Small assembly and test cells need a folding six-axis industrial arm that stands on a bench and moves parts between machines, shelves and trays on all sides. Floor space is dear and the stations stand close, so the arm must work near its own base and cross from one side to the other without swinging wide. Tools need wires, data and air, and loose cables outside the arm catch on fixtures.

We expect to sell 400 a year, as a mid-priced product: cost counts, but not ahead of speed and accuracy. A separate controller exists. The maker is a general machinery firm with machining, sheet-metal, finishing, electronics and assembly shops, and outside suppliers for castings, forgings, mouldings, extrusions, gears and standard drive parts.

| Need | Target or limit |
|---|---|
| Payload | 6 kg, centre of mass up to 100 mm in front of the tool face and 50 mm off its axis |
| Reach to wrist centre | 1,010 mm |
| Joint ranges, base to tool | ±180, ±180, ±180, ±200, ±125, ±360° |
| Joint speeds, base to tool | 326, 326, 444, 444, 450, 537°/s |
| Work close in | unbroken vertical stroke of 1,200 mm at the wrist centre, 350 mm from the base axis |
| Turning when folded | inside a radius of 460 mm |
| Repeatability | ±0.05 mm |
| Mass with its mounting | 95 kg at most |
| Footprint without plugs | 330 x 430 mm at most |
| User lines to the forearm | 15 wires, two data lines, two 6 mm air tubes, none outside |
| Enclosure | IP40 |
| Supply | 200 V, 2.2 kW |
| Tool face | ISO 9409-1-50-4-M6 |
| Bench | two rows of five M10 threads, rows 244 mm apart, pitch 65 mm |

## Design

## What the narrow cell asks

Two targets shape the arm: the vertical stroke 350 mm from the base axis, and the 460 mm turning radius. Both need the forearm to fold right back over the upper arm. The worst static load is the arm stretched level with 6 kg held 100 mm off the tool face. The user lines and motor cables must run inside, so every large joint needs an open middle.

## Letting the forearm pass

With a 150 mm shoulder offset and links of 350 and 510 mm, the close stroke brings the wrist to 200 mm from the shoulder. The elbow then closes to 16°.

| Layout | Result |
|---|---|
| Both links in one plane | links some 160 mm wide collide long before 16° |
| Links side by side, column straight above the base | folds, but the hand's plane lies 288 mm off the base axis; turning radius about 430 mm |
| Links side by side, column cranked sideways | folds, hand's plane on the base axis, radius about 412 mm |

I take the cranked column. From the column inward, its face stands at 216 mm, the upper arm fills 208 to 92 mm, and the forearm is centred on zero. The shoulder and elbow are each carried from one side, so nothing blocks the fold.

## Sharing out the reach

150 + 350 + 510 = 1,010 mm. Without the offset the links must grow by 150 mm; the payload alone then adds 6 x 9.81 x 0.15 = 9 N m at the shoulder, which has only 6 to spare. Equal links of 430 mm would remove the dead zone, but the elbow housing takes the first 213 mm of the forearm link, and the wrist motors reach back 264 mm from the wrist centre: 477 mm in all. Links of 300 and 560 mm leave a 260 mm dead radius, and the close stroke allows 200.

## Six drives round open bores

A planetary gearbox with 3 arcminutes of play gives about 1 mm at the tool. Strain-wave units avoid that play and come with hollow shafts and crossed-roller output bearings. A motor in line would plug the bore, so each stands off its joint's axis and drives by toothed belt.

| Axis | Motor | Total ratio | Static need / rated, N m | Motor rpm at full speed |
|---|---|---|---|---|
| J1 | 600 W | 109 | acceleration only / 170 | 5,910 |
| J2 | 600 W | 108 | 164 / 170 | 5,870 |
| J3 | 400 W | 80 | 76 / 82 | 5,910 |
| J4 | 100 W | 78 | 14 / 20 | 5,810 |
| J5 | 100 W | 78 | 14 / 20 | 5,880 |
| J6 | 100 W | 65 | 3 / 15 | 5,790 |

At J2 the payload takes 6 x 9.81 x 1.06 = 62 N m; the links' own weight is an estimated 102. The motor gives 1.91 x 108 = 206 N m before losses. The brakes hold 2.4 x 108 = 259 N m at J2 and 1.6 x 80 = 128 at J3.

Input speed settles the reducer ratios. J1's size 40 unit may run at 4,000 rpm: ratio 50 gives 2,770, ratio 80 would give 4,400. J3's size 32 unit may run at 4,800 rpm: ratio 50 gives 3,770, ratio 80 would give 5,990. The J1 bearing takes 849 N m of tilt against roughly 250 from the stretched arm.

## A crank that must not twist

The crank sees up to about 450 N m along its length. Between its openings it is a closed box: 450,000 / (2 x 162 x 76 x 10) = 2 MPa of shear. An open channel with 12 mm walls would see about 30 MPa and twist far more. Crank and column are separate castings, joined 350 mm above the foot by eight M8 screws and two dowels, so each is short enough to stand under an ordinary spindle.

## A wrist with a hole through it

A J6 motor in the wrist would add its 96 mm of length and block the tool cables. Both wrist motors therefore lie across the forearm. J6's belt turns a pinion on the J5 axis; a pair of spiral mitre gears passes the motion to a hollow reducer. An 18 mm sleeve with a lip seal keeps cables and gear grease apart. J5 has a pin and rubber buffers 2° past each end of its range.

## What the main pieces are made from

| Pieces | Material | Process, and what it asks |
|---|---|---|
| Base, crank, column, upper arm, elbow, forearm, wrist | A356, T6 | sand cast: low pattern cost at 400 a year; draft, cored rooms, machined seats |
| Support cheek | 6061-T6 | milled from plate |
| Upper arm, elbow and forearm covers | ABS V0 | moulded: even 2.5 mm walls, 2 mm round the screw wells |
| Crank and column covers | ABS V0 sheet | cut and bent hot: single curves only |
| Pulleys | 6061-T6 | turned, grooves milled |
| Tool flange, pinion carrier | 7075-T6 | turned, drilled |
| Pinion shaft, gear hub | C45, 42CrMo4 | turned, seats ground |
| Motor plates, brackets | S235 | laser cut, bent where needed, zinc plated |
| Mounting plate | S235, 20 mm | laser cut, drilled, nickel plated |
| Cable sleeves, wrist cable guide | acetal | turned |

Motors, reducers, belts, mitre gears, bearings, seals and sockets are bought.

## Cables that twist with the joints

Each of the first four joints twists a long free length between two ties: 570 mm at J1, 540 at J2 and J3, 443 at J4. That is 316, 333, 333 and 451° a metre; robot cable is taken to bear about 525, which its maker must confirm. The air tubes take only about 333, so at J4 they pass beside the forearm tie and twist over 610 mm, 328° a metre. Two harnesses part at a shelf inside the column.

## Building it and getting back in

Reducers get their pulleys, or at J6 the mitre gear, on the bench. The arm is built outward from the base, link by link; the wrist goes on as one unit with both its reducers. Each belt is tensioned by sliding its motor plate on slots. The J1 motor leaves through the rear window with the arm still bolted down. The arm harness is threaded with bare contacts and its housings beyond J2 fitted in place. Covers go on last, and two M8 eyebolt threads serve for hoisting.

## Against the brief

| Target | Verdict |
|---|---|
| Payload | to be tested: J2 holds an estimated 164 of 170 N m and J3 76 of 82, too thin a margin to count on before the links are weighed; any excess must come off them |
| Reach | met: 1,010 mm |
| Ranges | met by layout and controller limits; cable life to be tested |
| Speeds | met by gearing, all motors under 6,000 rpm; to be tested under load, as lifting the stretched arm at full speed takes 164 x 5.69 = 930 W from J2's 600 W motor and 76 x 7.75 = 590 W from J3's 400 W one; their peak torque near 5,900 rpm must cover that, or they must grow |
| Close stroke | met: 2 x √(860² - 200²) = 1,670 mm; the upper 1,200 leave the wrist 516 mm above the bench for the tool |
| Folded turning radius | met: 412 mm |
| Repeatability | to be tested |
| Mass | met: 82.5 kg with the plate |
| Footprint | met: 290 x 384 mm |
| User lines | met: 15 wires, two data lines and two 6 mm air tubes run inside and end on the forearm |
| IP40 | to be tested, at the link gaps and cover seams, once the upper arm's four open 5.5 mm tooling holes behind J2's 2 mm gap are plugged: IP40 bars a 1 mm wire |
| Supply | to be tested: the motors' ratings total 1,900 W, and losses and peaks come on top; the draw over the hardest cycle has to be summed first |
| Tool face, bench | met: four M6 on a 50 mm circle, 63 mm boss; two rows of five 11 mm holes, 244 mm apart, pitch 65 mm |
| Mid-range cost | not costed; quotes for 400 a year are still to be asked for |

Weak spots, of which I accept only the last:

- J2 and J3 hold the stretched load near their rated torque, so moving there draws on peak torque and the controller must limit the duty. The mean torque must be worked out, and the buyer asked whether such a duty will do.
- The forearm covers' corners pass the upper arm with about 2 mm to spare as J4 turns; if tolerances and sag can use that up, the corners must be cut back.
- The air tubes are at their twist limit at J2 and J3. The bundle bends on radii of about 37, 36 and 32 mm at J2, J3 and J4, where 38 is usual. Free lengths and bends there must grow, unless the cable and tube makers confirm them.
- The belts are endless and the harness runs through them at J1 to J4, so a new belt there means drawing the harness back.

One more I do not accept, and count as missed: only J5 has a hard stop; the other ranges rest on the controller, and if it fails the loaded arm can swing on into someone. J1, J2 and J3 must each get a hard stop just past their range before the arm is released. They turn a full circle, where a fixed pin like J5's would cut the range short, so the joint must drag its stop along over a short arc. Its room and its strength have to be worked out. The links run 2 mm apart at these joints, so the castings need a track for it beside the reducers. At J2, 80 mm from the axis, the drive's peak torque alone presses on it with 395 / 0.08 = 4,900 N, and the blow of the swinging arm, which sets the buffers, comes on top. The model still lacks these stops at J1, J2 and J3.

design.py (build123d, millimetres) builds the pieces and their assembly, and ends with product, the parts list, where each made piece names the folder of its shop programs. Its other words: bodies: what moves as one, the first standing still; joins: how the copies of a body hold; joints: a tree, each at 0 in the pose drawn; couples: gears, screws, belts and cables; order: each copy with the way it comes from, and how far; show: about six seconds of the product at work; stands: false if it is held, hung or bolted down; mounted: what a wall, door or bench holds; yearly: how many are made in a year; spec: the ratings, loads, sizes and flows of such a product; drives: what moves each axis; tools: tool points with their payload; unit: two parts of one bought reducer or screw; harnesses: wires and cables with their ends, holds and runs, cut to length; tolerances: datums, sizes and fits that matter, by piece. Part 1 of 4:

FILE: design.py
"""Folding six-axis arm: 6 kg payload, 1,010 mm reach, table-top version."""
import functools
import math
from collections import defaultdict, namedtuple

from build123d import *


# ---------------------------------------------------------------- axes
SHOULDER_Z, SHOULDER_OFFSET, UPPER_ARM, FOREARM, FLANGE_X = 860, 150, 350, 510, 100
# Controller angles. At J1 = 0 the shoulder stands to the front; at J2 = J3 = 0 the arm is folded.
POSE = {"J1": -52, "J2": 109, "J3": -163.5, "J4": -46, "J5": -46, "J6": 0}
TRAVEL = {"J1": 180, "J2": 180, "J3": 180, "J4": 200, "J5": 125, "J6": 360}
DRAFT, COVER_DRAFT, COVER_WALL, SEAM, LEAD_IN, PILOT_PLAY, PILOT_DEPTH = 1.2, 2, 2.5, 0.5, 0.5, 0.03, 2.5
BOSS_R, BOSS_H = 7, 16
PITCH = {3: 0.5, 4: 0.7, 5: 0.8, 6: 1, 8: 1.25, 10: 1, 12: 1.75}
CLEARANCE = {3: 3.4, 4: 4.5, 5: 5.5, 6: 6.6, 8: 9, 12: 13.5}

# Outlines are lists of circles (x, y, radius), anticlockwise, joined by tangents; a negative radius is a hollow.
# ---------------------------------------------------------------- mounting plate and base (z from the base's foot)
PLATE_W, PLATE_L, PLATE_T, PLATE_HOLE_X, PLATE_HOLE_PITCH, PLATE_EDGE_X = 290, 300, 20, 122, 65, (25, 50, 80, 122)
FOOT_W, FOOT_T, FOOT_BOLTS, WASHER_T, FOOT_DOWELS, DATUM_W, DATUM_Y = 198, 16, 160, 2, [(-75, 0), (75, 0)], 64, -97
BASE_R, BASE_TOP, BASE_WALL, BASE_FLOOR, J1_SEAT, J1_WALL = 95, 149, 10, 10, 150, 13
BLOCK_W, BLOCK_L, BLOCK_TOP = 194, 130, 136
BOX_W, BOX_TOP, BOX_WALL, BASE_REAR = 138, 143, 6, 217
HATCH, HATCH_W, HATCH_L, HATCH_Y, HATCH_RECESS = [(0, -24, 58), (49, 139, 12), (-49, 139, 12)], 128, 256, 40, 4
REAR_WINDOW, REAR_PLATE, REAR_Z = (118, 128), (126, 134), 71  # the J1 motor slides out here with its plate and pulley
TENSION_POST, TENSION_PAD, TENSION_WELL, TENSION_SINK = 12, 8, 11, 7  # the J1 motor plate is clamped from above, through sunk slots

# ---------------------------------------------------------------- first link (x along the arm's plane, y along J2)
HUB_R, HUB_BOTTOM, CRANK_TOP, CRANK_KNEE, CRANK_SLOPE, FACET = 90, 151, 288, 50, 13, 20
COLUMN_FACE, COLUMN_BACK, COLUMN_EDGE = 216, 360, 48
JOINT_Z = 350  # crank and column are two castings, so that each stands under the spindle; they meet in a fine seam
JOINT_AT, JOINT_OPENING, CRANK_FLANGE, COLUMN_FLANGE = (-18, 287.5), (120, 77, 12), 24, 20
JOINT_GRIP, BOLT_WAY_D, BOLT_WAY_TOP, CAP_T = 22, 16, 261, 4  # their bolts go in from below, through capped holes in the crank's floor
HUB_WALL, COLUMN_WALL, COLUMN_LIP, COLUMN_LAND, COLUMN_BOSSES, J2_SEAT, J2_WALL = 10, 12, 10, 22, 338, 204, 14
SKIRT_D, CRANK_WINDOW_R, COLUMN_WINDOW_Z, WINDOW_CORNER = 171.5, 70, 410, 40  # between the two windows the link is a closed box
COLUMN = [(-56, 287, 55), (0, 285.5, 55), (26, 287, 55), (-38, 765, 88), (-SHOULDER_OFFSET, SHOULDER_Z, 88)]
COLUMN_RIBS, RIB_T, RIB_H = (560, 768), 9, 14
CRANK_ROOT = [(-67, 215, 20), (0, 213, 20), (67, 215, 20), (67, 765, 20), (-67, SHOULDER_Z, 20)]
LIFTING_Z, LIFTING_Y, LIFTING_PAD = 949, (30, 76), 22  # a pad with threads for two M8 eyebolts, which come out before the robot runs
PANEL_T, PANEL_INSET, PANEL_BEND = 3, 3, 8
CRANK_SCREWS, SCALLOP_HEADINGS, SCALLOP_R, SCALLOP_DEPTH = [(0, -79), (-81, 80), (71, 80)], (-90, 180, 0), 10, 1
COLUMN_SCREWS = [(-137, 455), (57, 455), (-169, 600), (48, 600), (-201, 745), (38, 745)]
FACET_SCREWS = [-106, 62]
ENCODER_BOARD, ENCODER_BOARD_AT, GYRO_BOARD, BOARD_T = (70, 110), (-66, 490), (32, 46), 1.6
CELL_PEGS, COLUMN_GYRO_AT, UPPER_GYRO_AT, LAMP_AT = [(-3.5, -6), (13.5, -6)], (-105, 600), (115, -24), (-22, 725)

# ---------------------------------------------------------------- upper arm (x from J2 to J3)
UPPER_FACE, UPPER_LAND, UPPER_BACK, UPPER_EDGE, UPPER_BACK_EDGE, UPPER_WALL = 92, 118, 208, 20, 30, 8
UPPER = [(0, 0, 91), (112, -378, -300), (UPPER_ARM, 0, 83), (112, 378, -300)]
UPPER_HUB_R, UPPER_BOSS_R, UPPER_COVER_END = 87, 80, 294
J3_SEAT, J3_WALL, UPPER_FLOOR, UPPER_LID_R, UPPER_LID_RECESS, UPPER_DATUM_R = 85, 11, 5, 43, 4, 37
UPPER_BELT_WAY, UPPER_BOSS_WALL = (80, 88, 5, -60), 6
LIP_T, LIP_FROM, LIP_TO, LIP_GAP, LIP_R = 14, 200, 288, 124, 30  # two lips under the cover lead the open sides into the closed end at J3
UPPER_SCREWS = [(-83, 0), *((x, s * z) for x, z in ((12, 82), (141, 70.5), (268, 73)) for s in (1, -1))]

# ---------------------------------------------------------------- elbow housing (x along J4, from J3)
ELBOW_RIM, ELBOW_RIM_R, ELBOW_CAP, ELBOW_CAP_R, ELBOW_CAP_EDGE = 89, 84, -96, 73, 28
TUBE_R, TUBE_END, ELBOW_WALL, ELBOW_BLEND, ELBOW_COVER_END = 68, 213, 5, 10, 122
ELBOW_SCREWS = [(x, s * z) for x, z in ((-56, 43), (9, 70), (108, 60)) for s in (1, -1)]
LUG_X, LUG_Y = 113, -62
J4_SEAT, ELBOW_PAD = 132, 7
GUSSET_Z, GUSSET_T, GUSSET_FROM, GUSSET_TO = 42, 6, 42, -38  # two webs tie the J4 bulkhead to the J3 flange, under the cover

# ---------------------------------------------------------------- forearm and wrist (x from the wrist centre, y along J5)
ROOT_X, ROOT_R, NECK_R, CROTCH_X, CROTCH_CROWN, FOREARM_WALL = TUBE_END + 2 - FOREARM, 78, 57, -158, 54, 5
CHEEK_IN, CHEEK_OUT, CHEEK_R = 50, 62, 50
SIDE_COVER_X, SIDE_COVER_H, SIDE_COVER_EDGE = -274, 20, 16
SIDE_COVER = [(0, 0, 49.5), (SIDE_COVER_X + 20.5, 26, 20), (SIDE_COVER_X + 20.5, -26, 20)]
SIDE_SCREWS = [(x, s * z) for x, z in ((16.5, 39.5), (-90, 41.5), (-222, 40)) for s in (1, -1)]
SIDE_WALL, CHEEK_JOINT, WRIST_MOTOR_Z, USER_PLATE, USER_WINDOW = 52, -202, -10, (96, 96), (90, 74)
CHEEK_POCKET, CHEEK_FLOOR = (104, 68, 11, -100), 3.5  # both cheeks are pocketed under their covers
ACCESS_X, ACCESS_Z, ACCESS_SLOPE, ACCESS_LID, ACCESS_WINDOW, ACCESS_SEAT = -228, 58, 7, (100, 80, 7), (84, 60, 12), 7  # the way to the wrist motors' plugs
WRIST_R, WRIST_BARREL_R, WRIST_HALF, WRIST_END = 47.5, 49, 49, 81
J5_SEAT, J6_SEAT, WRIST_WALL = -56, 59, 5
GUIDE_X, GUIDE_END, GUIDE_D, GUIDE_COLLAR, GUIDE_SEAL = -44, -20, 28, 45, (18, 24, 4)
CARRIER_D, CARRIER_Y, CARRIER_PILOT, CARRIER_NOSE = 84, 43, 64, 34
STOP_R, STOP_ANGLE, STOP_PIN, STOP_SINK, STOP_GROOVE, STOP_END, BUFFER_T = 29, 127, 13, 4, 14.5, 157, 8
SHIM_T = 0.5  # shims of 0.3 to 0.8 set the mitre gears' backlash
BEVEL_MODULE, BEVEL_TEETH, BEVEL_FACE, BEVEL_BACKLASH, BEVEL_SPIRAL = 2, 20, 8, 0.12, 35
BEVEL_BACK, BEVEL_HUB_R, PINION_BORE, GEAR_BORE = 32, 16, 12, 22
PINION_SEAT_D, GEAR_SEAT_D = PINION_BORE + 0.034, GEAR_BORE + 0.042  # the middle of s6: at least 0.010 and 0.014 tight in the gears' H7 bores
GEAR_SCREW_Z, GEAR_FLAT, GEAR_FLAT_W = 27.5, 0.3, 5  # a set screw in each gear's boss stands on a sunk flat of its seat
# ISO 9409-1-50-4-M6: bolt circle, centring boss, centring recess, their height and depth, pin hole
TOOL_CIRCLE, TOOL_BOSS, TOOL_RECESS, TOOL_PILOT, TOOL_PIN = 50, 63, 31.5, 6, 6
FLANGE_HOLLOW, FLANGE_GLAND = (33.5, 45.5, 7.5), (12.5, 15, 1.2)  # ring grooves in the flange's back: radii and depth

# ---------------------------------------------------------------- drives
# Hollow strain-wave units. z = 0 is the seat, the output looks to +z; web is the driven link's flange.
# Sizes 40 and 32 are catalogue units, whose output bearings take 849 and 580 N m of tilt and whose inputs may run at 4000 and 4800 rpm.
# They carry their pulley on six screws in the end of the input shaft. Size 20 is ordered with a bore of 26 for 21, and size 17 in a short build.
Reducer = namedtuple("Reducer", "name size ratio od flange out_d height pilot_d pilot shaft_d bore circle out_circle screw count web end_screw grams")
R40 = Reducer("40", 40, 50, 170, 28, 140, 53, 118, 9, 59, 46, 158, 122, 6, 12, 12, 4, 7700)
R32 = Reducer("32", 32, 80, 142, 24, 115, 44, 118, 9, 45, 36, 132, 100, 5, 12, 10, 3, 4500)
R32L = R32._replace(name="32 light", ratio=50, web=9, grams=3600)  # the catalogue's light type
R20 = Reducer("20", 20, 50, 90, 17, 75, 33, 74, 6, 30, 26, 84, 62, 3, 12, 8, None, 1400)
R17 = Reducer("17", 17, 50, 80, 14, 64, 25, 64, 6, 25, 19, 74, 54, 3, 8, 5, None, 850)
REDUCERS, INPUT_STUB, FLAT = (R40, R32, R32L, R20, R17), 12, 0.5
# Each unit is ordered with its dowel hole reamed for a slip fit, so that no press force passes its output bearing.
OUTPUT_DOWEL_PLAY, OUTPUT_DOWEL_DEPTH = 0.03, 1.5  # the depth in diameters
# Servo motors. z = 0 is the flange face, the shaft looks to +z, the sockets to -x.
Motor = namedtuple("Motor", "watts torque square flange stator brake encoder pilot_d shaft_d circle screw plug hold grams")
M600 = Motor(600, 1.91, 80, 8, 56, 22, 20, 70, 14, 90, 5, "Mini-Fit 2x3", 2.4, 2900)
M400 = Motor(400, 1.27, 80, 8, 36, 22, 20, 70, 14, 90, 5, "Mini-Fit 2x3", 1.6, 2200)
M100 = Motor(100, 0.32, 40, 5, 52, 24, 20, 30, 8, 46, 3, "Micro-Fit 2x3", 0.38, 650)
SOCKET_H = 4
# HTD belts: pitch line offset; the ISO 13050 groove's depth, root radius, flank angle and tip radius; hub and tooth lengths, the motor pulley's stand-off, motor plate.
Belt = namedtuple("Belt", "pitch offset depth root flank tip width back hub teeth stand set_screw plate motor_teeth")
B5 = Belt(5, 0.57, 2.2, 1.6, 6, 0.48, 12, 1.5, 8, 14, 11, 4, 5, 30)
B3 = Belt(3, 0.38, 1.25, 0.95, 8, 0.3, 6, 1.1, 6, 8, 12, 3, 3, 26)
RIM, RIM_T, STAKE, PULLEY_WEB = 3, 1.5, 0.6, 4
# teeth and hub are the driven pulley's
Drive = namedtuple("Drive", "reducer motor belt teeth hub belt_teeth speed rated peak")
DRIVES = {"J1": Drive(R40, M600, B5, 64, B5.hub, 90, 326, 170, 395), "J2": Drive(R32, M600, B5, 40, B5.hub, 105, 326, 170, 395),
          "J3": Drive(R32L, M400, B5, 47, 3, 105, 444, 82, 178), "J4": Drive(R20, M100, B3, 40, B3.hub, 59, 444, 20, 58),
          "J5": Drive(R17, M100, B3, 40, B3.hub, 165, 450, 20, 44), "J6": Drive(R17, M100, B3, 33, B3.hub, 192, 537, 15, 44)}
# Tensioning slots of the motor plates, in the motor's coordinates
LARGE_SLOTS, ELBOW_SLOTS, WRIST_SLOTS = [(x, y) for x in (-20, 20) for y in (-50, 50)], [(0, -32), (0, 32)], [(-34, -12), (-34, 12)]
BASE_SLOTS, PULL_EYE = [(x, y) for x in (-35, 5) for y in (-50, 50)], (-50, 0)
J2_MOTOR_HEADING, SLOT_TRAVEL = -74, 3
PLAIN_WASHER = {4: (4.3, 9, 0.8), 5: (5.3, 10, 1)}  # ISO 7089; one bridges each slot under its screw, which takes 3 N m (M4) or 8 N m (M5)
BEARING_6805, BEARING_6801, BEARING_6800 = (25, 28.8, 37, 7), (12, 14.9, 21, 5), (10, 12.9, 19, 5)  # bore, between the rings, outside, width
# The pinion's two bearings are tight on its shaft and slide in the carrier. A wave washer behind the outer one takes up their play: bore, outside, thickness, fitted height.
NEAR_JOURNAL_D, FAR_JOURNAL_D = BEARING_6801[0] + 0.005, BEARING_6800[0] + 0.004  # the middle of k5
BEARING_SLIDE, WAVE_WASHER = 0.02, (14.8, 18.8, 0.25, 1.6)

# ---------------------------------------------------------------- harness brackets and panels
SHEET_T, LID_T = 3, 1.5
BRACKET_W, BRACKET_HOLES, TONGUE_W, BRIDGE_H, BRIDGE_TIE, ANGLE_TIE = 30, [(0, -9), (0, 9)], 10, 30, 28, 38
BUNDLE_R, BASE_REACH, FOREARM_REACH, ELBOW_TIE = 8.5, 62, 32, (16, 72)
EYE_X, EYE_H, EYE_D, EYE_GAP = 18, 26, 28, 20
SHELF_X, SHELF_W, SHELF_H, SHELF_T = 24, 68, 106, 2  # the ears of the panel-mount housings take sheet to 2 mm


# ================================================================ sketches and features
def polar(radius, degrees):
    return radius * math.cos(math.radians(degrees)), radius * math.sin(math.radians(degrees))


def ring(circle, count, start=0):
    """Points on a bolt circle."""
    return [polar(circle / 2, start + 360 * k / count) for k in range(count)]


def corners(half_x, half_y, x=0, y=0):
    return [(x + a * half_x, y + b * half_y) for a, b in ((-1, -1), (1, -1), (1, 1), (-1, 1))]


def oblong(width, height, radius, x=0, y=0):
    """The outline of a rectangle with round corners."""
    return [(*p, radius) for p in corners(width / 2 - radius, height / 2 - radius, x, y)]


def level(z, way=1, x=0, y=0):
    """A plane across z, looking up or down."""
    return Plane((x, y, z), x_dir=(1, 0, 0), z_dir=(0, 0, way))


def side(y, way=-1, x=0, z=0):
    """A plane across y; looking to -y, its coordinates are x and z."""
    return Plane((x, y, z), x_dir=(1, 0, 0), z_dir=(0, way, 0))


def across(x, way=1, y=0, z=0):
    """A plane across x; looking to +x, its coordinates are y and z."""
    return Plane((x, y, z), x_dir=(0, 1, 0), z_dir=(way, 0, 0))


def outline(circles, inset=0):
    """The face inside arcs on the circles and their common tangents."""
    rounds = [(Vector(x, y), r - inset) for x, y, r in circles]
    if len(rounds) == 1:
        return Face(Wire.make_circle(rounds[0][1], Plane(rounds[0][0])))
    pairs = list(zip(rounds, rounds[1:] + rounds[:1]))
    normals = [math.degrees(math.atan2((b - a).Y, (b - a).X) - math.acos((ra - rb) / (b - a).length)) for (a, ra), (b, rb) in pairs]
    edges = []
    for k, ((a, ra), (b, rb)) in enumerate(pairs):
        turn = (normals[k] - normals[k - 1]) % 360 - 360 * (ra < 0)
        arc = [a + Vector(polar(ra, normals[k - 1] + turn * t)) for t in (0, 0.5, 1)]
        edges += [Edge.make_three_point_arc(*arc), Edge.make_line(arc[2], b + Vector(polar(rb, normals[k])))]
    return Face(Wire(edges))


def disc(radius, x=0, y=0):
    return outline([(x, y, radius)])


def polygon(*points):
    return Face(Wire.make_polygon(points))


def prism(plane, face, depth):
    """A face on a plane, drawn straight along the plane's normal."""
    return Solid.extrude(plane * face, plane.z_dir * depth)


def drafted(plane, face, depth, draft=DRAFT, edge=0):
    """A prism that narrows away from its plane, with its far edge rounded."""
    solid, way = prism(plane, face, depth), plane.z_dir * math.copysign(1, depth)
    walls = [f for f in solid.faces() if abs(f.normal_at().dot(way)) < 0.5]
    solid = solid.draft(walls, Plane(plane.origin, z_dir=way), draft)
    return solid.fillet(edge, solid.faces().sort_by(Axis((0, 0, 0), way))[-1].edges()) if edge else solid


def turned(plane, *profile):
    """A profile of (radius, height) points, revolved about the plane's normal."""
    return Solid.revolve(plane * (Plane.XZ * polygon(*profile)), 360, Axis(plane.origin, plane.z_dir))


def block(x0, x1, y0, y1, z0, z1):
    return Solid.make_box(x1 - x0, y1 - y0, z1 - z0, Plane((x0, y0, z0)))


def crease(part, a, b):
    """The edges of a part along which the skins of two solids cross."""
    on = lambda solid, edge: solid.shell().distance_to(edge @ 0.4) < 1e-3
    return [e for e in part.edges() if on(a, e) and on(b, e)]


def half_section(*profile):
    """A half section of (radius, height) points, ready to revolve about z."""
    return Plane.XZ * polygon(*profile)


def posts(plane, points, height, radius=BOSS_R):
    """Bosses whose tops lie on a plane."""
    return [turned(plane.shift_origin(plane.from_local_coords(p)), (0, 0), (radius, 0), (radius + height * 0.03, -height), (0, -height)) for p in points]


def moved(place, points):
    """Points of a piece's xy plane, where a location puts them."""
    return [tuple((place * Pos(*p)).position)[:2] for p in points]


# A pattern of holes. The plane looks out of the metal. kind: tap, drill, ream, sink (flat bottom), pocket, seat (H7, with a lead-in)
Holes = namedtuple("Holes", "plane points d depth kind through", defaults=[False])
CENTRE = [(0, 0)]


def core_depth(holes):
    return holes.depth + 3 * PITCH[holes.d]


def drill(*patterns):
    """Cuts patterns of holes from the piece that is being built."""
    for h in patterns:
        r = h.d / 2
        mouth = [(r + LEAD_IN, 0), (r, -LEAD_IN)] if h.kind == "seat" else [(r, 0)]
        floor = [(0, -h.depth)]
        if h.kind == "tap" and not h.through:
            core = (h.d - PITCH[h.d]) / 2
            floor = [(core, -h.depth), (core, -core_depth(h)), (0, -core_depth(h) - core * math.tan(math.radians(20)))]
        cutter = turned(Plane.XY, (0, 0), *mouth, (r, -h.depth), *floor)
        add([h.plane.location * Pos(*p) * cutter for p in h.points], mode=Mode.SUBTRACT, clean=False)


def threads(holes):
    """The tapped holes of a bought unit."""
    at = lambda p, z: tuple(holes.plane.from_local_coords((*p, z)))
    return [{"male": False, "d": holes.d, "pitch": PITCH[holes.d], "from": at(p, 0), "to": at(p, -holes.depth)} for p in holes.points]


Bend = namedtuple("Bend", "start angle radius k")


def allowance(bend, thickness):
    return math.radians(abs(bend.angle)) * (bend.radius + bend.k * thickness)


def folded(flat, thickness, bends):
    """The legs and bends of a flat that is folded across x. A positive angle folds up."""
    strip = lambda a, b: flat & polygon((a, -999), (b, -999), (b, 999), (a, 999))
    leg = lambda a, b: [Solid.extrude(f, (0, 0, thickness)) for f in strip(a, b).faces()]
    solids, place, x = [], Location(), -999
    for bend in bends:
        solids += [place * s for s in leg(x, bend.start)]
        x = bend.start + allowance(bend, thickness)
        width = strip((bend.start + x) / 2 - 0.001, (bend.start + x) / 2 + 0.001).bounding_box()
        section = across(bend.start) * polygon((width.min.Y, 0), (width.max.Y, 0), (width.max.Y, thickness), (width.min.Y, thickness))
        pivot = (bend.start, 0, thickness + bend.radius if bend.angle > 0 else -bend.radius)
        solids.append(place * Solid.revolve(section, abs(bend.angle), Axis(pivot, (0, -bend.angle, 0))))
        place = place * Pos(*pivot) * Rot(0, -bend.angle, 0) * Pos(-x, 0, -pivot[2])
    return solids + [place * s for s in leg(x, 999)]


def pierced(face, *cutouts):
    return face.cut(*cutouts).faces().sort_by(SortBy.AREA)[-1]


def discs(d, points):
    return [disc(d / 2, *p) for p in points]


def softened(face, radius):
    """A face with its sharp corners rounded."""
    def sharp(v):
        a, b = (e.tangent_at(0 if (e @ 0 - Vector(v)).length < 1e-4 else 1) for e in face.edges() if any((Vector(u) - Vector(v)).length < 1e-4 for u in e.vertices()))
        return abs(a.dot(b)) < 0.95
    return face.fillet_2d(radius, [v for v in face.vertices() if sharp(v)])


# ================================================================ layout of the drives, each in the coordinates of the link that carries it
def pulley_r(belt, teeth):
    return teeth * belt.pitch / math.tau - belt.offset


def centres(drive):
    """The distance of the pulleys that the belt's length gives."""
    b = (drive.belt_teeth - (drive.teeth + drive.belt.motor_teeth) / 2) * drive.belt.pitch / 4
    return b + math.sqrt(b * b - ((drive.teeth - drive.belt.motor_teeth) * drive.belt.pitch / math.pi) ** 2 / 8)


def hub_face(reducer):
    return -reducer.pilot - 1


SEAT = {"J1": level(J1_SEAT), "J2": side(J2_SEAT, -1, -SHOULDER_OFFSET, SHOULDER_Z), "J3": side(J3_SEAT, -1, UPPER_ARM),
        "J4": across(J4_SEAT), "J5": side(J5_SEAT, 1), "J6": across(J6_SEAT)}
# The output faces, in the coordinates of the driven link
OUTPUT = {"J1": level(J1_SEAT + R40.height), "J2": side(J2_SEAT - R32.height), "J3": side(J3_SEAT - R32L.height),
          "J4": across(J4_SEAT + R20.height - FOREARM), "J5": side(J5_SEAT + R17.height, 1), "J6": level(0)}
WEB = {j: OUTPUT[j].offset(d.reducer.web) for j, d in DRIVES.items()}
PULLEY_AXIS = {**SEAT, "J6": side(-J5_SEAT)}


def motor_place(joint, heading):
    """A motor that faces its reducer's input."""
    d = DRIVES[joint]
    return SEAT[joint].location * Rot(0, 0, heading + 180) * Pos(-centres(d), 0, hub_face(d.reducer) - d.hub - d.belt.teeth - d.belt.stand)


def wrist_motor_place(joint, way):
    """A motor that lies across the forearm, its sockets toward the lid."""
    x = -math.sqrt(centres(DRIVES[joint]) ** 2 - WRIST_MOTOR_Z ** 2)
    return Plane((x, way * (-J5_SEAT - hub_face(R17) + B3.hub - B3.stand), WRIST_MOTOR_Z), x_dir=(0, 0, -1), z_dir=(0, way, 0)).location


MOTOR = {"J1": motor_place("J1", 90), "J2": motor_place("J2", J2_MOTOR_HEADING), "J3": motor_place("J3", 180), "J4": motor_place("J4", 180),
         "J5": wrist_motor_place("J5", -1), "J6": wrist_motor_place("J6", 1)}
OVER = Rot(180, 0, 0)
# Harness brackets: the middle between the two screws, x toward the tie
BRACKET = {"base": level(MOTOR["J1"].position.Z + B5.plate, -1, 0, -BASE_REACH - BUNDLE_R).location * Rot(0, 0, -90),
           "foot": side(COLUMN_BOSSES, -1, -45, 420).location * Rot(0, 0, -90),
           "shelf": side(COLUMN_BOSSES, -1, 5, 476).location * Rot(0, 0, 90),
           "column": side(COLUMN_BOSSES, -1, -2, 600).location * Rot(0, 0, 90),
           "neck": side(COLUMN_BOSSES, -1, -38, 817).location * Rot(0, 0, 140),
           "shoulder": WEB["J2"].location * Rot(0, 0, 210) * Pos(-76, 0),
           "upper": side(UPPER_BACK - 13, -1, 261, 42).location * Rot(0, 0, 168),
           "elbow": WEB["J3"].location * Rot(0, 0, 60) * Pos(-66, 0, ELBOW_PAD),
           "forearm": WEB["J4"].location * Pos(FOREARM_REACH + BUNDLE_R, -2, 4) * Rot(0, 0, 180)}


def motor_screws(m, depth):
    """The tapped holes of a motor's plate."""
    return Holes(level(0, -1), ring(m.circle, 4, 45), m.screw, depth, "tap", True)


def seat_holes(joint, wall):
    """The pilot bore and the bolt ring that carry a reducer."""
    r = DRIVES[joint].reducer
    return {f"{joint} pilot bore": Holes(SEAT[joint], CENTRE, r.pilot_d, wall, "seat", True),
            f"{joint} bolt ring": Holes(SEAT[joint], ring(r.circle, r.count), r.screw, wall, "tap", True)}


def output_holes(joint):
    """The recess, bolt ring, dowel hole and cable bore by which a link sits on a reducer's output."""
    r = DRIVES[joint].reducer
    under = Plane(OUTPUT[joint].location * OVER)
    return {f"{joint} output recess": Holes(under.offset(PILOT_DEPTH), CENTRE, r.out_d, PILOT_DEPTH, "seat"),
            f"{joint} cable bore": Holes(under, CENTRE, r.shaft_d + 5, r.web, "pocket", True),
            f"{joint} output screws": Holes(under, ring(r.out_circle, r.count, 180 / r.count), CLEARANCE[r.screw], r.web, "drill", True),
            f"{joint} dowel": Holes(under, [(-r.out_circle / 2, 0)], r.screw + 0.1, r.web, "drill", True)}


def bracket_holes(name, depth=8, through=False):
    return {f"{name} bracket": Holes(Plane(BRACKET[name]), BRACKET_HOLES, 4, depth, "tap", through)}


def earth_holes(plane, points=CENTRE, depth=8, through=False):
    """Each earth wire has a screw of its own, on a machined face that stays bare."""
    return {"earth screws": Holes(plane, points, 4, depth, "tap", through)}


def slot(x, y, width, along=(1, 0)):
    return outline([(x + s * along[0] * SLOT_TRAVEL / 2, y + s * along[1] * SLOT_TRAVEL / 2, width / 2) for s in (-1, 1)])


def board_holes(size):
    return corners(size[0] / 2 - 4, size[1] / 2 - 4)


# ================================================================ base
# Each casting has an outer body and a room. "stock" is the metal that the foundry leaves on machined faces.
FOOT_HOLES = corners(FOOT_BOLTS / 2, FOOT_BOLTS / 2)
PLATE_HOLES = {"base bolts": Holes(level(PLATE_T), FOOT_HOLES, 12, PLATE_T, "tap", True),
               "base dowels": Holes(level(PLATE_T), FOOT_DOWELS, 7.98, PLATE_T, "ream", True),
               "table bolts": Holes(level(PLATE_T), [(s * PLATE_HOLE_X, k * PLATE_HOLE_PITCH) for s in (-1, 1) for k in range(-2, 3)], 11, PLATE_T, "drill", True),
               "edge holes": Holes(side(-PLATE_L / 2), [(s * x, PLATE_T / 2) for s in (-1, 1) for x in PLATE_EDGE_X], 8, 8, "tap")}
DOWEL_SLOT = [(FOOT_DOWELS[1][0] + k, 0) for k in (-1, 1)]
HATCH_LID = oblong(HATCH_W, HATCH_L, 14, 0, HATCH_Y)
BASE_HOLES = {**seat_holes("J1", J1_WALL), **bracket_holes("base"), **earth_holes(side(BASE_REAR - 27, 1, 52, 68), [(0, -16), (0, 0), (0, 16)], through=True),
              "J1 bolt ring": Holes(SEAT["J1"], ring(R40.circle, R40.count), R40.screw, J1_WALL + 4, "tap", True),
              "foot bolts": Holes(level(FOOT_T), FOOT_HOLES, CLEARANCE[12], FOOT_T, "drill", True),
              "foot spot faces": Holes(level(FOOT_T), FOOT_HOLES, 21, WASHER_T, "sink"),
              "foot dowel": Holes(level(0, -1), FOOT_DOWELS[:1], 8, BASE_FLOOR, "ream", True),
              "J1 motor plate": Holes(Plane(MOTOR["J1"] * Pos(0, 0, B5.plate) * OVER), BASE_SLOTS, CLEARANCE[5], BOX_TOP - MOTOR["J1"].position.Z - B5.plate, "pocket", True),
              "bottom cover": Holes(level(HATCH_RECESS, -1, 0, HATCH_Y), corners(50, HATCH_L / 2 - 7), 4, 8, "tap"),
              "connector plate": Holes(Plane((0, BASE_REAR, REAR_Z), (-1, 0, 0), (0, 1, 0)), corners(54, 58), 4, 8, "tap", True),
              "outer earth face": Holes(level(BOX_TOP, 1, -45, BASE_REAR - 20), CENTRE, 14, 1, "sink"),
              "outer earth screw": Holes(level(BOX_TOP - 1, 1, -45, BASE_REAR - 20), CENTRE, 4, BOX_WALL - 1, "tap", True)}


def make_mounting_plate():
    with BuildPart() as p:
        extrude(outline(oblong(PLATE_W, PLATE_L, 5)), PLATE_T)
        drill(*PLATE_HOLES.values())
    return p.part


def base_body(stock=0):
    foot = level(-stock)
    with BuildPart() as p:
        add(drafted(foot, outline(oblong(FOOT_W, FOOT_W, 16)), FOOT_T + stock, edge=2))
        add(drafted(foot, disc(BASE_R), BASE_TOP + stock, edge=2))
        add(drafted(foot, outline(oblong(BLOCK_W, BLOCK_L, 10)), BLOCK_TOP + stock, edge=3))
        add(drafted(foot, outline(oblong(BOX_W, BASE_REAR + 5, 8, 0, (BASE_REAR + 5) / 2)), BOX_TOP + stock, edge=4))
        add(drafted(level(BASE_TOP), disc(R40.od / 2), J1_SEAT - BASE_TOP + stock))
    return p.part


def base_room(stock=0):
    floor, motor_posts, bracket, earth = level(BASE_FLOOR), BASE_HOLES["J1 motor plate"], BASE_HOLES["base bracket"], BASE_HOLES["earth screws"]
    with BuildPart() as p:
        add(drafted(floor, disc(BASE_R - BASE_WALL), J1_SEAT - J1_WALL - BASE_FLOOR, edge=4))
        add(drafted(floor, outline(oblong(BLOCK_W, BLOCK_L, 16), BASE_WALL), BLOCK_TOP - BASE_WALL - BASE_FLOOR, edge=4))
        add(drafted(floor, outline(oblong(BOX_W, 2 * BASE_REAR, 16, 0, BASE_REAR), BOX_WALL), BOX_TOP - BOX_WALL - BASE_FLOOR, edge=4))
        split(bisect_by=side(BASE_REAR - 8))
        add([drafted(motor_posts.plane.offset(-2), outline([(x, y, TENSION_POST), (x, 1.4 * y, TENSION_POST)]), -28, -DRAFT) for x, y in BASE_SLOTS], mode=Mode.SUBTRACT)
        add(posts(motor_posts.plane.offset(stock), BASE_SLOTS, 5, TENSION_PAD) + posts(bracket.plane.offset(stock), bracket.points, 30, 5), mode=Mode.SUBTRACT)
        extrude(earth.plane.offset(-2) * outline(oblong(44, 46, BOSS_R, 15)), 2 - earth.depth, mode=Mode.SUBTRACT)
        extrude(earth.plane.offset(stock) * outline([(*at, 6) for at in earth.points[::2]]), -2 - stock, mode=Mode.SUBTRACT)
        extrude(level(BLOCK_TOP) * disc(R40.pilot_d / 2 - 2), 20)
        extrude(floor * outline(HATCH), -BASE_FLOOR - 6)
        rear, way_out = BASE_HOLES["connector plate"], M600.square / 2 + 3
        extrude(rear.plane * pierced(outline(oblong(*REAR_WINDOW, 4)), *discs(16, rear.points)), 9, both=True)
        add(block(-way_out, way_out, MOTOR["J1"].position.Y, BASE_REAR, REAR_Z - REAR_WINDOW[1] / 2, BASE_FLOOR))
    return p.part


def make_base():
    with BuildPart() as p:
        add(base_body())
        add(base_room(), mode=Mode.SUBTRACT)
        split(bisect_by=side(BASE_REAR))
        extrude(outline([(s * (DATUM_W / 2 - 10), DATUM_Y - 10, 10) for s in (1, -1)]), FOOT_T, mode=Mode.SUBTRACT)
        extrude(outline(HATCH_LID, -1), HATCH_RECESS, mode=Mode.SUBTRACT)
        extrude(outline([(*end, 4) for end in DOWEL_SLOT]), BASE_FLOOR, mode=Mode.SUBTRACT)
        clamp = BASE_HOLES["J1 motor plate"]
        for at in BASE_SLOTS:
            extrude(clamp.plane * slot(*at, clamp.d), -clamp.depth, mode=Mode.SUBTRACT)
            extrude(clamp.plane.offset(-clamp.depth) * slot(*at, TENSION_WELL), TENSION_SINK, mode=Mode.SUBTRACT)
        drill(*(holes for holes in BASE_HOLES.values() if holes is not clamp))
    return p.part


def bottom_cover_flat():
    return pierced(outline(HATCH_LID), *discs(CLEARANCE[4], moved(BASE_HOLES["bottom cover"].plane.location, BASE_HOLES["bottom cover"].points)))


def make_bottom_cover():
    with BuildPart() as p:
        extrude(bottom_cover_flat(), LID_T)
    return p.part


# ================================================================ first link
FACET_Y = COLUMN_FACE - FACET
FACET_Z = CRANK_TOP + (FACET_Y - CRANK_KNEE) * math.tan(math.radians(CRANK_SLOPE))
SLOPE = Plane(Pos(0, CRANK_KNEE, CRANK_TOP) * Rot(CRANK_SLOPE, 0, 0) * Pos(0, -CRANK_KNEE))
JOINT = level(JOINT_Z, 1, *JOINT_AT)
JOINT_BOLTS, JOINT_DOWELS, UNDER_JOINT = corners(45, 49.5) + corners(72, 18), [(-72, 0), (72, 0)], level(JOINT_Z, -1, *JOINT_AT)
KNEE_DEPTH, BOLT_WAY_BOSSES = JOINT_Z - min(z - r for _, z, r in COLUMN), level(BOLT_WAY_TOP, 1, *JOINT_AT)
CRANK_HOLES = {"skirt": Holes(level(HUB_BOTTOM, -1), CENTRE, SKIRT_D, OUTPUT["J1"].origin.Z - PILOT_DEPTH - HUB_BOTTOM - 10, "pocket"), **output_holes("J1"),
               "joint bolts": Holes(JOINT, JOINT_BOLTS, CLEARANCE[8], JOINT_GRIP, "drill", True),
               "bolt ways and spot faces": Holes(UNDER_JOINT.offset(KNEE_DEPTH), JOINT_BOLTS, BOLT_WAY_D, KNEE_DEPTH - JOINT_GRIP, "sink"),
               "joint dowels": Holes(JOINT, JOINT_DOWELS, 5.99, 8, "ream"),
               "crank cover, front": Holes(level(CRANK_TOP), CRANK_SCREWS[:1], 4, 9, "tap"),
               "crank cover, slope": Holes(SLOPE, CRANK_SCREWS[1:], 4, 9, "tap"),
               "column cover, lip": Holes(Plane((0, FACET_Y, FACET_Z), (1, 0, 0), (0, -1, 1)), [(x, 13) for x in FACET_SCREWS], 4, 9, "tap")}
FIRST_LINK_HOLES = {**seat_holes("J2", J2_WALL), **bracket_holes("foot"), **bracket_holes("shelf"), **bracket_holes("column"), **bracket_holes("neck"),
                    **earth_holes(side(COLUMN_BOSSES), [(2, 440), (-66, 580), (-66, 596), (-66, 612)]),
                    "joint bolts": Holes(UNDER_JOINT, JOINT_BOLTS, 8, COLUMN_FLANGE, "tap", True),
                    "joint dowel": Holes(UNDER_JOINT, JOINT_DOWELS[:1], 6, 8, "ream"),
                    "second dowel": Holes(UNDER_JOINT, JOINT_DOWELS[1:], 6.1, 8, "drill"),
                    "J2 motor plate": Holes(Plane(MOTOR["J2"]), LARGE_SLOTS, 5, 11, "tap"),
                    "column cover": Holes(side(COLUMN_FACE), COLUMN_SCREWS, 4, 9, "tap"),
                    "encoder board": Holes(side(COLUMN_BOSSES, -1, *ENCODER_BOARD_AT), board_holes(ENCODER_BOARD), 3, 8, "tap"),
                    "gyro board": Holes(side(COLUMN_BOSSES, -1, *COLUMN_GYRO_AT), board_holes(GYRO_BOARD), 3, 8, "tap"),
                    "eyebolts": Holes(level(LIFTING_Z, 1, -SHOULDER_OFFSET, COLUMN_FACE).rotated((-DRAFT, 0, 0)), [(0, y) for y in LIFTING_Y], 8, 16, "tap"),
                    "tooling holes": Holes(side(COLUMN_BACK, 1), [(-SHOULDER_OFFSET, -SHOULDER_Z), (-66, -ENCODER_BOARD_AT[1])], 10, COLUMN_WALL, "tap", True),
                    "lamp": Holes(side(COLUMN_BACK, 1, *LAMP_AT), CENTRE, 10, COLUMN_WALL, "tap", True)}


def above_crank(inset=0):
    """The air over the crank's top and its facet, in front of the column."""
    drop, beyond = inset / math.cos(math.radians(CRANK_SLOPE)), COLUMN_FACE + 30
    run = (inset * math.sqrt(2) - drop) / (1 - math.tan(math.radians(CRANK_SLOPE)))
    y, z = FACET_Y + run, FACET_Z + run - inset * math.sqrt(2)
    knee = CRANK_KNEE + inset * math.tan(math.radians(CRANK_SLOPE / 2))
    return prism(across(-300), polygon((-100, CRANK_TOP - inset), (knee, CRANK_TOP - inset), (y, z), (beyond, z + beyond - y), (beyond, 1000), (-100, 1000)), 600)


def crank_plan(inset, end):
    """The crank from above, as far as y = end."""
    flare = outline([(0, 0, HUB_R), (68, FACET_Y + 30, 10), (-116, FACET_Y + 30, 10), (-390, 22, -298)], inset)
    return softened((flare & polygon(*corners(200, 200, 0, end - 200))).face(), 6)


def column_plan(inset, bottom, clear, corner=5):
    """The column's face above z = bottom, clear of the shoulder's boss."""
    behind = polygon(*corners(100, clear, -SHOULDER_OFFSET - 100, SHOULDER_Z))
    return softened(pierced(outline(COLUMN, inset), disc(clear, -SHOULDER_OFFSET, SHOULDER_Z), polygon(*corners(300, 200, 0, bottom - 200)), behind), corner)


@functools.cache
def column_skin(wall=0):
    """The column's outside, or its inside behind the front wall."""
    front = COLUMN_FACE + COLUMN_LIP * bool(wall)
    return drafted(side(front), outline(COLUMN, wall), front - COLUMN_BACK + wall, edge=COLUMN_EDGE - wall)


def crank_body(stock=0):
    with BuildPart() as p:
        loft([side(0) * outline(CRANK_ROOT), side(COLUMN_FACE) * outline(COLUMN)], ruled=True)
        extrude(level(HUB_BOTTOM) * disc(HUB_R), 200)
        add(above_crank(), mode=Mode.SUBTRACT)
        add(column_skin())
        split(bisect_by=UNDER_JOINT.offset(-stock))
    return p.part


def crank_room():
    web, skirt = WEB["J1"], CRANK_HOLES["skirt"]
    with BuildPart() as p:
        loft([side(0) * outline(CRANK_ROOT, COLUMN_WALL), side(COLUMN_FACE + COLUMN_LIP) * outline(COLUMN, COLUMN_WALL)], ruled=True)
        split(bisect_by=web)
        extrude(web * disc(HUB_R - HUB_WALL), 150)
        add(above_crank(COLUMN_LIP), mode=Mode.SUBTRACT)
        add(column_skin(COLUMN_WALL))
        split(bisect_by=UNDER_JOINT.offset(CRANK_FLANGE))
        for name in ("crank cover, front", "crank cover, slope", "column cover, lip"):
            add(posts(CRANK_HOLES[name].plane, CRANK_HOLES[name].points, BOSS_H), mode=Mode.SUBTRACT)
        add(posts(BOLT_WAY_BOSSES, JOINT_BOLTS, 20, BOLT_WAY_D / 2 + 4.5), mode=Mode.SUBTRACT)
        extrude(web * disc(CRANK_WINDOW_R), 100)
        extrude(JOINT * outline(oblong(*JOINT_OPENING)), CRANK_FLANGE + 1, both=True)
        extrude(skirt.plane * disc(SKIRT_D / 2 - 2), HUB_BOTTOM + PILOT_DEPTH - OUTPUT["J1"].origin.Z)
        extrude(skirt.plane * disc(R40.shaft_d / 2 - 1), -70)
    return p.part


def make_first_link_crank():
    with BuildPart() as p:
        add(crank_body())
        add(crank_room(), mode=Mode.SUBTRACT)
        drill(*CRANK_HOLES.values())
    return p.part


def first_link_body(stock=0):
    with BuildPart() as p:
        add(column_skin())
        add(drafted(side(COLUMN_FACE), polygon(*corners(LIFTING_PAD / 2 + 1, 4, -SHOULDER_OFFSET, LIFTING_Z - 4)), -LIFTING_Y[1] - LIFTING_PAD / 2))
        split(bisect_by=level(JOINT_Z - stock, 1, 0, COLUMN_BACK).rotated((DRAFT * bool(stock), 0, 0)))
        collar, seat = J2_SEAT - UPPER_BACK - 2, R32.od / 2 + 2
        add(turned(SEAT["J2"], (0, stock), (seat, stock), (seat + 0.5, collar), (UPPER_HUB_R - 1, collar), (UPPER_HUB_R, J2_SEAT - COLUMN_FACE), (0, J2_SEAT - COLUMN_FACE)))
    return p.part


def column_window():
    window = pierced(column_plan(COLUMN_LAND, JOINT_Z, UPPER_HUB_R + 12, WINDOW_CORNER / 2), polygon(*corners(300, 100, 0, COLUMN_WINDOW_Z - 100)))
    return window.fillet_2d(WINDOW_CORNER, window.vertices().group_by(Axis.Y)[0])


def first_link_room():
    inner, h = COLUMN_FACE + COLUMN_LIP, FIRST_LINK_HOLES
    lane = outline([(0, 0, 46), (*polar(centres(DRIVES["J2"]), J2_MOTOR_HEADING), 36)])  # it leaves the belt 4 mm, wherever it tracks
    with BuildPart() as p:
        add(column_skin(COLUMN_WALL))
        split(bisect_by=JOINT.offset(COLUMN_FLANGE))
        add([block(-300, 100, inner, COLUMN_BACK, z - RIB_T / 2, z + RIB_T / 2) - column_skin(COLUMN_WALL + RIB_H) for z in COLUMN_RIBS], mode=Mode.SUBTRACT)
        for name in ("foot bracket", "shelf bracket", "column bracket", "neck bracket", "earth screws", "encoder board", "gyro board"):
            add(posts(h[name].plane, h[name].points, 12, h[name].d + 2), mode=Mode.SUBTRACT)
        extrude(side(inner, -1, -SHOULDER_OFFSET, LIFTING_Z) * outline([(0, -18, 9), (0, -5, 12)]), inner - COLUMN_BACK, mode=Mode.SUBTRACT)  # a rib under the eyebolts
        for a, b in (LARGE_SLOTS[::2], LARGE_SLOTS[1::2]):  # two ribs carry the J2 motor plate
            add(posts(h["J2 motor plate"].plane, (a, b), 20), mode=Mode.SUBTRACT)
            extrude(h["J2 motor plate"].plane.offset(-2) * outline([(*a, 4), (*b, 4)]), -105, mode=Mode.SUBTRACT)
        extrude(JOINT * outline(oblong(*JOINT_OPENING)), COLUMN_FLANGE + 1, both=True)
        extrude(side(inner + 1) * column_window(), COLUMN_LIP + 3)
        extrude(SEAT["J2"].offset(4) * disc(R32.pilot_d / 2 - 2), -J2_WALL - 6)
        extrude(SEAT["J2"].offset(-J2_WALL) * (disc(R32.od / 2) + lane), -10)
        extrude(SEAT["J2"].offset(J2_SEAT - COLUMN_FACE) * pierced(lane, disc(UPPER_HUB_R - 1)), -10)
    return p.part


def make_first_link():
    with BuildPart() as p:
        add(first_link_body())
        add(first_link_room(), mode=Mode.SUBTRACT)
        drill(*FIRST_LINK_HOLES.values())
    return p.part


def panel_bend(corner, angle):
    """A hot bend that lies in a hollow corner of the casting, and what it shortens the flat by."""
    setback = (PANEL_BEND + PANEL_T) * math.tan(math.radians(angle / 2))
    bend = Bend(corner - setback, angle, PANEL_BEND, 0.5)
    return bend, 2 * setback - allowance(bend, PANEL_T)


def crank_cover_flat():
    """x runs toward the column."""
    bend, short = panel_bend(CRANK_KNEE, CRANK_SLOPE)
    holes = [(x, y - short * (y > CRANK_KNEE)) for x, y in CRANK_SCREWS]
    return Rot(0, 0, -90) * pierced(crank_plan(1, FACET_Y), *discs(5, holes)), [bend]


def column_cover_flat():
    """x runs down the column."""
    corner = FACET_Z + FACET
    bend, short = panel_bend(-corner, 45)
    toe = corner - FACET * math.sqrt(2) + short
    sheet = pierced(column_plan(PANEL_INSET, corner - 20, UPPER_HUB_R + 1), polygon(*corners(300, 100, 0, corner + 8 - 100)))
    a, b = sorted(v.X for v in sheet.vertices().group_by(Axis.Y)[0])
    lip = polygon((a, corner + 8), (a, toe + 8), (a + 5, toe + 3), (b - 5, toe + 3), (b, toe + 8), (b, corner + 8))
    return Rot(0, 0, 90) * pierced(sheet + lip, *discs(5, COLUMN_SCREWS + [(x, toe + 13) for x in FACET_SCREWS])), [bend]


CRANK_COVER = Pos(0, 0, CRANK_TOP) * Rot(0, 0, 90)


def scallops():
    """The floors of the recesses round the crank cover's screws; each runs out to the edge along its x."""
    seats = (level(CRANK_TOP), SLOPE, SLOPE)
    return [Plane(CRANK_COVER.inverse() * seat.location * Pos(*at, PANEL_T - SCALLOP_DEPTH) * Rot(0, 0, heading)) for seat, at, heading in zip(seats, CRANK_SCREWS, SCALLOP_HEADINGS)]


def make_crank_cover():
    flat, bends = crank_cover_flat()
    with BuildPart() as p:
        add(folded(flat, PANEL_T, bends))
        for floor in scallops():
            extrude(floor * outline([(x, 0, SCALLOP_R) for x in (0, 2 * SCALLOP_R)]), PANEL_T, mode=Mode.SUBTRACT)
    return p.part


def make_column_cover():
    flat, bends = column_cover_flat()
    with BuildPart() as p:
        add(folded(flat, PANEL_T, bends))
    return p.part


# ================================================================ moulded covers: an outside with screw wells, less an inside
def well_r(screw):
    return 0.75 * screw + 1


def wells(plane, points, screw, height):
    """The room for sunk screws; a well's floor lies on the plane."""
    r, hole = well_r(screw), screw / 2 + 0.4
    well = turned(Plane.XY, (0, -1), (hole, -1), (hole + 0.1, COVER_WALL), (r, COVER_WALL), (r + height * 0.02, height), (0, height))
    return [plane.location * Pos(*p) * well for p in points]


def well_walls(plane, points, screw, height, spine):
    """The plastic round the wells, each run out into the side wall, away from the cover's spine."""
    r, walls = well_r(screw) + 2, []
    for x, y in points:
        out = Vector(x - min(max(x, spine[0]), spine[1]), y)
        far = [(*tuple(Vector(x, y) + out.normalized() * 9)[:2], r)] if out.length else []
        walls.append(drafted(plane, outline([(x, y, r), *far]), height, -DRAFT))
    return walls

# ================================================================ upper arm
UPPER_HOLES = {**output_holes("J2"), **seat_holes("J3", J3_WALL), **bracket_holes("shoulder"), **bracket_holes("upper", 7),
               **earth_holes(WEB["J2"], [polar(37, -60)], R32.web, True),
               "J3 motor plate": Holes(Plane(MOTOR["J3"]), LARGE_SLOTS, 5, 9, "tap", True),
               "cover": Holes(side(UPPER_LAND), UPPER_SCREWS, 4, 9, "tap"),
               "gyro board": Holes(side(UPPER_BACK - 13, -1, *UPPER_GYRO_AT), board_holes(GYRO_BOARD), 3, 8, "tap"),
               "tooling holes": Holes(WEB["J2"], ring(144, 4), CLEARANCE[5], R32.web + PILOT_DEPTH, "drill", True),
               # The faced back and these two holes are cut with the J2 output face, and locate the arm while its J3 seat is cut
               "datum hole at J2": Holes(Plane(OUTPUT["J2"].location * OVER), [(-UPPER_DATUM_R, 0)], 6, R32.web, "ream", True),
               "datum hole at J3": Holes(side(UPPER_BACK - UPPER_LID_RECESS, 1, UPPER_ARM), [(UPPER_DATUM_R, 0)], 6, 6, "ream", True),
               "lid recess": Holes(side(UPPER_BACK, 1, UPPER_ARM), CENTRE, 2 * UPPER_LID_R + 2, UPPER_LID_RECESS, "pocket"),
               "lid": Holes(side(UPPER_BACK - UPPER_LID_RECESS, 1, UPPER_ARM), ring(2 * UPPER_LID_R - 14, 4, 45), 4, 6, "tap", True)}


def upper_crown(inset=0):
    """The rounded side that faces the forearm."""
    return drafted(side(UPPER_LAND), outline(UPPER, inset), UPPER_LAND - UPPER_FACE - inset, COVER_DRAFT, UPPER_EDGE - inset)


def upper_elbow_end(gap):
    """What the casting keeps of that side: the boss under J3, and all beyond the cover's end."""
    plane = side(UPPER_LAND + 1, -1, UPPER_ARM)
    return drafted(plane, disc(UPPER_BOSS_R + 1 + gap), 40, -3) + drafted(plane, polygon(*corners(100, 120, UPPER_COVER_END - gap - UPPER_ARM + 100)), 40, -3)


def upper_arm_body(stock=0):
    with BuildPart() as p:
        add(drafted(side(UPPER_LAND), outline(UPPER), UPPER_LAND - UPPER_BACK, edge=UPPER_BACK_EDGE))
        add(drafted(side(UPPER_LAND + 20), disc(UPPER_HUB_R + 1.5), UPPER_LAND + 20 - UPPER_BACK))
        add(upper_crown() & upper_elbow_end(0))
        collar, seat = J3_SEAT - ELBOW_RIM - 2, R32L.od / 2 + 1
        add(turned(SEAT["J3"], (0, stock), (seat, stock), (seat + 0.5, collar), (UPPER_BOSS_R - 1, collar), (UPPER_BOSS_R, J3_SEAT - UPPER_LAND), (0, J3_SEAT - UPPER_LAND)))
    return p.part


def upper_lips():
    """They start at the motor's ledges, and widen on a long radius toward J3."""
    half = UPPER[0][2]
    plan = polygon((LIP_FROM, -half), (UPPER_ARM, -half), (UPPER_ARM, half), (LIP_FROM, half))
    belt_way = Pos(UPPER_ARM, 0) * outline(oblong(*UPPER_BELT_WAY))
    return plan.cut(outline(oblong(2 * LIP_TO, LIP_GAP, LIP_R)), belt_way, disc(UPPER_BOSS_R - UPPER_BOSS_WALL, UPPER_ARM)).faces()


def upper_arm_room():
    h, under_seat = UPPER_HOLES, SEAT["J3"].offset(-J3_WALL)
    with BuildPart() as p:
        add(drafted(side(UPPER_LAND), outline(UPPER, UPPER_WALL), UPPER_LAND - UPPER_BACK + UPPER_FLOOR, edge=UPPER_BACK_EDGE - UPPER_FLOOR))
        extrude(WEB["J2"] * disc(UPPER_HUB_R), -70, mode=Mode.SUBTRACT)
        extrude(under_seat * disc(UPPER_BOSS_R - UPPER_BOSS_WALL), -30)
        extrude(under_seat * disc(R32L.pilot_d / 2 - 2), 18)
        extrude(under_seat * outline(oblong(*UPPER_BELT_WAY)), -30)
        add([prism(side(UPPER_LAND), lip, -LIP_T) for lip in upper_lips()], mode=Mode.SUBTRACT)
        add(posts(h["cover"].plane.offset(1), UPPER_SCREWS, BOSS_H), mode=Mode.SUBTRACT)
        for s in (1, -1):  # ledges for the J3 motor plate; the harness passes under one of them
            extrude(h["J3 motor plate"].plane * outline(oblong(56, 50, 6, 0, s * 68)), -9, mode=Mode.SUBTRACT)
        for name in ("upper bracket", "gyro board"):
            add(posts(h[name].plane, h[name].points, 10, h[name].d + 2), mode=Mode.SUBTRACT)
        extrude(h["lid"].plane * disc(UPPER_LID_R + 6), -h["lid"].depth, mode=Mode.SUBTRACT)
        extrude(h["lid"].plane * disc(UPPER_LID_R - 13), 8, both=True)
        extrude(OUTPUT["J2"].offset(-PILOT_DEPTH) * disc(UPPER_HUB_R - 6), -50)
        extrude(OUTPUT["J2"] * disc(R32.shaft_d / 2), 15, both=True)
    return p.part


def make_upper_arm():
    with BuildPart() as p:
        add(upper_arm_body())
        add(upper_arm_room(), mode=Mode.SUBTRACT)
        drill(*UPPER_HOLES.values())
    return p.part


def upper_cover_sides():
    land = side(UPPER_LAND)
    return (upper_crown().cut(upper_elbow_end(SEAM), *wells(land, UPPER_SCREWS, 4, 30)),
            upper_crown(COVER_WALL).cut(*well_walls(land, UPPER_SCREWS, 4, 30, (0, UPPER_ARM))))


def make_upper_arm_cover():
    outside, inside = upper_cover_sides()
    with BuildPart() as p:
        add(outside)
        add(inside, mode=Mode.SUBTRACT)
    return p.part


def upper_lid_flat():
    return pierced(disc(UPPER_LID_R), *discs(CLEARANCE[4], UPPER_HOLES["lid"].points))


def make_upper_arm_lid():
    with BuildPart() as p:
        extrude(upper_lid_flat(), LID_T)
    return p.part


# ================================================================ elbow housing
ELBOW_HOLES = {**output_holes("J3"), **seat_holes("J4", J4_SEAT - ELBOW_COVER_END), **bracket_holes("elbow"), **earth_holes(WEB["J3"], [polar(37, -40)], R32L.web, True),
               "J4 motor plate": Holes(Plane(MOTOR["J4"] * Pos(0, 0, B3.plate) * OVER), ELBOW_SLOTS, 4, 9, "tap"),
               "cover": Holes(side(0), ELBOW_SCREWS, 4, 9, "tap"),
               "cover lug": Holes(side(LUG_Y), [(LUG_X, 0)], 4, 6, "tap", True)}


@functools.cache
def elbow_skin(inset=0):
    """A blunt cone along J3 that flows into the tube along J4."""
    length = ELBOW_RIM - ELBOW_CAP
    seam_behind = Plane((0, ELBOW_RIM, 0), (-1, 0, 0), (0, -1, 0))
    cone = drafted(seam_behind, disc(ELBOW_RIM_R - inset), length - inset, math.degrees(math.atan((ELBOW_RIM_R - ELBOW_CAP_R) / length)), ELBOW_CAP_EDGE - inset)
    tube = prism(across(0), disc(TUBE_R - inset), TUBE_END)
    with BuildPart() as p:
        add([cone, tube])
        fillet(crease(p.part, cone, tube), ELBOW_BLEND + inset)
    return p.part


def elbow_gussets():
    """They stand clear of the cover."""
    web = WEB["J3"].origin.Y
    plan = polygon((GUSSET_FROM, web + 2), (GUSSET_FROM + web, -4), (ELBOW_COVER_END, GUSSET_TO), (ELBOW_COVER_END, TUBE_R), (ELBOW_RIM_R - 10, TUBE_R), (ELBOW_RIM_R - 10, web + 2))
    return [prism(level(s * GUSSET_Z), plan, s * GUSSET_T) for s in (1, -1)]


def elbow_body(stock=0):
    plate, lug = ELBOW_HOLES["J4 motor plate"], ELBOW_HOLES["cover lug"]
    with BuildPart() as p:
        add(elbow_skin())
        add(block(-100, ELBOW_COVER_END, -100, 0, -100, 100), mode=Mode.SUBTRACT)
        add([gusset.split(side(0)) for gusset in elbow_gussets()])
        add(posts(plate.plane.offset(stock), plate.points, 24, 6))
        extrude(lug.plane * outline([(LUG_X, 0, 6), (ELBOW_COVER_END + 2, 0, 7)]), -lug.depth)
    return p.part


def elbow_room(stock=0):
    with BuildPart() as p:
        add(elbow_skin(ELBOW_WALL) & block(-100, ELBOW_COVER_END, -2, 80, -100, 100))
        extrude(WEB["J3"] * disc(ELBOW_RIM_R - 1), -60, mode=Mode.SUBTRACT)
        add(posts(side(-3), ELBOW_SCREWS, BOSS_H + 3) + elbow_gussets(), mode=Mode.SUBTRACT)
        add(block(ELBOW_SCREWS[2][0], ELBOW_COVER_END, -3, BOSS_H, -100, 100) - elbow_skin(2 * ELBOW_WALL), mode=Mode.SUBTRACT)  # a bead along the open edges
        extrude(Plane(BRACKET["elbow"]) * outline(oblong(24, 32, 4, -5)), -ELBOW_PAD - 1, mode=Mode.SUBTRACT)
        extrude(OUTPUT["J3"].offset(-PILOT_DEPTH) * disc(ELBOW_RIM_R - 7), -50)
        extrude(OUTPUT["J3"] * disc(R32L.shaft_d / 2), 15, both=True)
        extrude(SEAT["J4"].offset(stock) * disc(TUBE_R - ELBOW_WALL - 1 - stock), TUBE_END - J4_SEAT + 2)
        extrude(SEAT["J4"].offset(6) * disc(TUBE_R - ELBOW_WALL), TUBE_END - J4_SEAT)
        extrude(SEAT["J4"] * disc(R20.pilot_d / 2 - 2), 12, both=True)
    return p.part


def make_elbow_housing():
    with BuildPart() as p:
        add(elbow_body())
        add(elbow_room(), mode=Mode.SUBTRACT)
        drill(*ELBOW_HOLES.values())
    return p.part


def elbow_cover_sides():
    land, lug, spine = side(0), side(LUG_Y), (0, TUBE_END)
    half = drafted(land, polygon(*corners(150, 150, ELBOW_COVER_END - SEAM - 150)), 100, 0.6)
    return ((elbow_skin() & half).cut(*wells(land, ELBOW_SCREWS, 4, 100), *wells(lug, [(LUG_X, 0)], 4, 10)),
            (elbow_skin(COVER_WALL) & block(-100, 140, -100, 0, -100, 100)).cut(*well_walls(land, ELBOW_SCREWS, 4, 100, spine), *well_walls(lug, [(LUG_X, 0)], 4, 10, spine)))


def make_elbow_cover():
    outside, inside = elbow_cover_sides()
    with BuildPart() as p:
        add(outside)
        add(inside, mode=Mode.SUBTRACT)
    return p.part


# ================================================================ forearm
CHEEK_BOLTS, CHEEK_DOWELS = corners(12, 42, CHEEK_JOINT + 22), [(CHEEK_JOINT + 22, s * 42) for s in (1, -1)]
WRIST_PLATE, SPOT_FACE, EARTH_PAD = oblong(62, 44, 5, -10), 1.5, WEB["J4"].offset(4)
ACCESS, ACCESS_SCREWS = level(ACCESS_Z, 1, ACCESS_X).rotated((0, ACCESS_SLOPE, 0)), sorted(corners(43, 33))
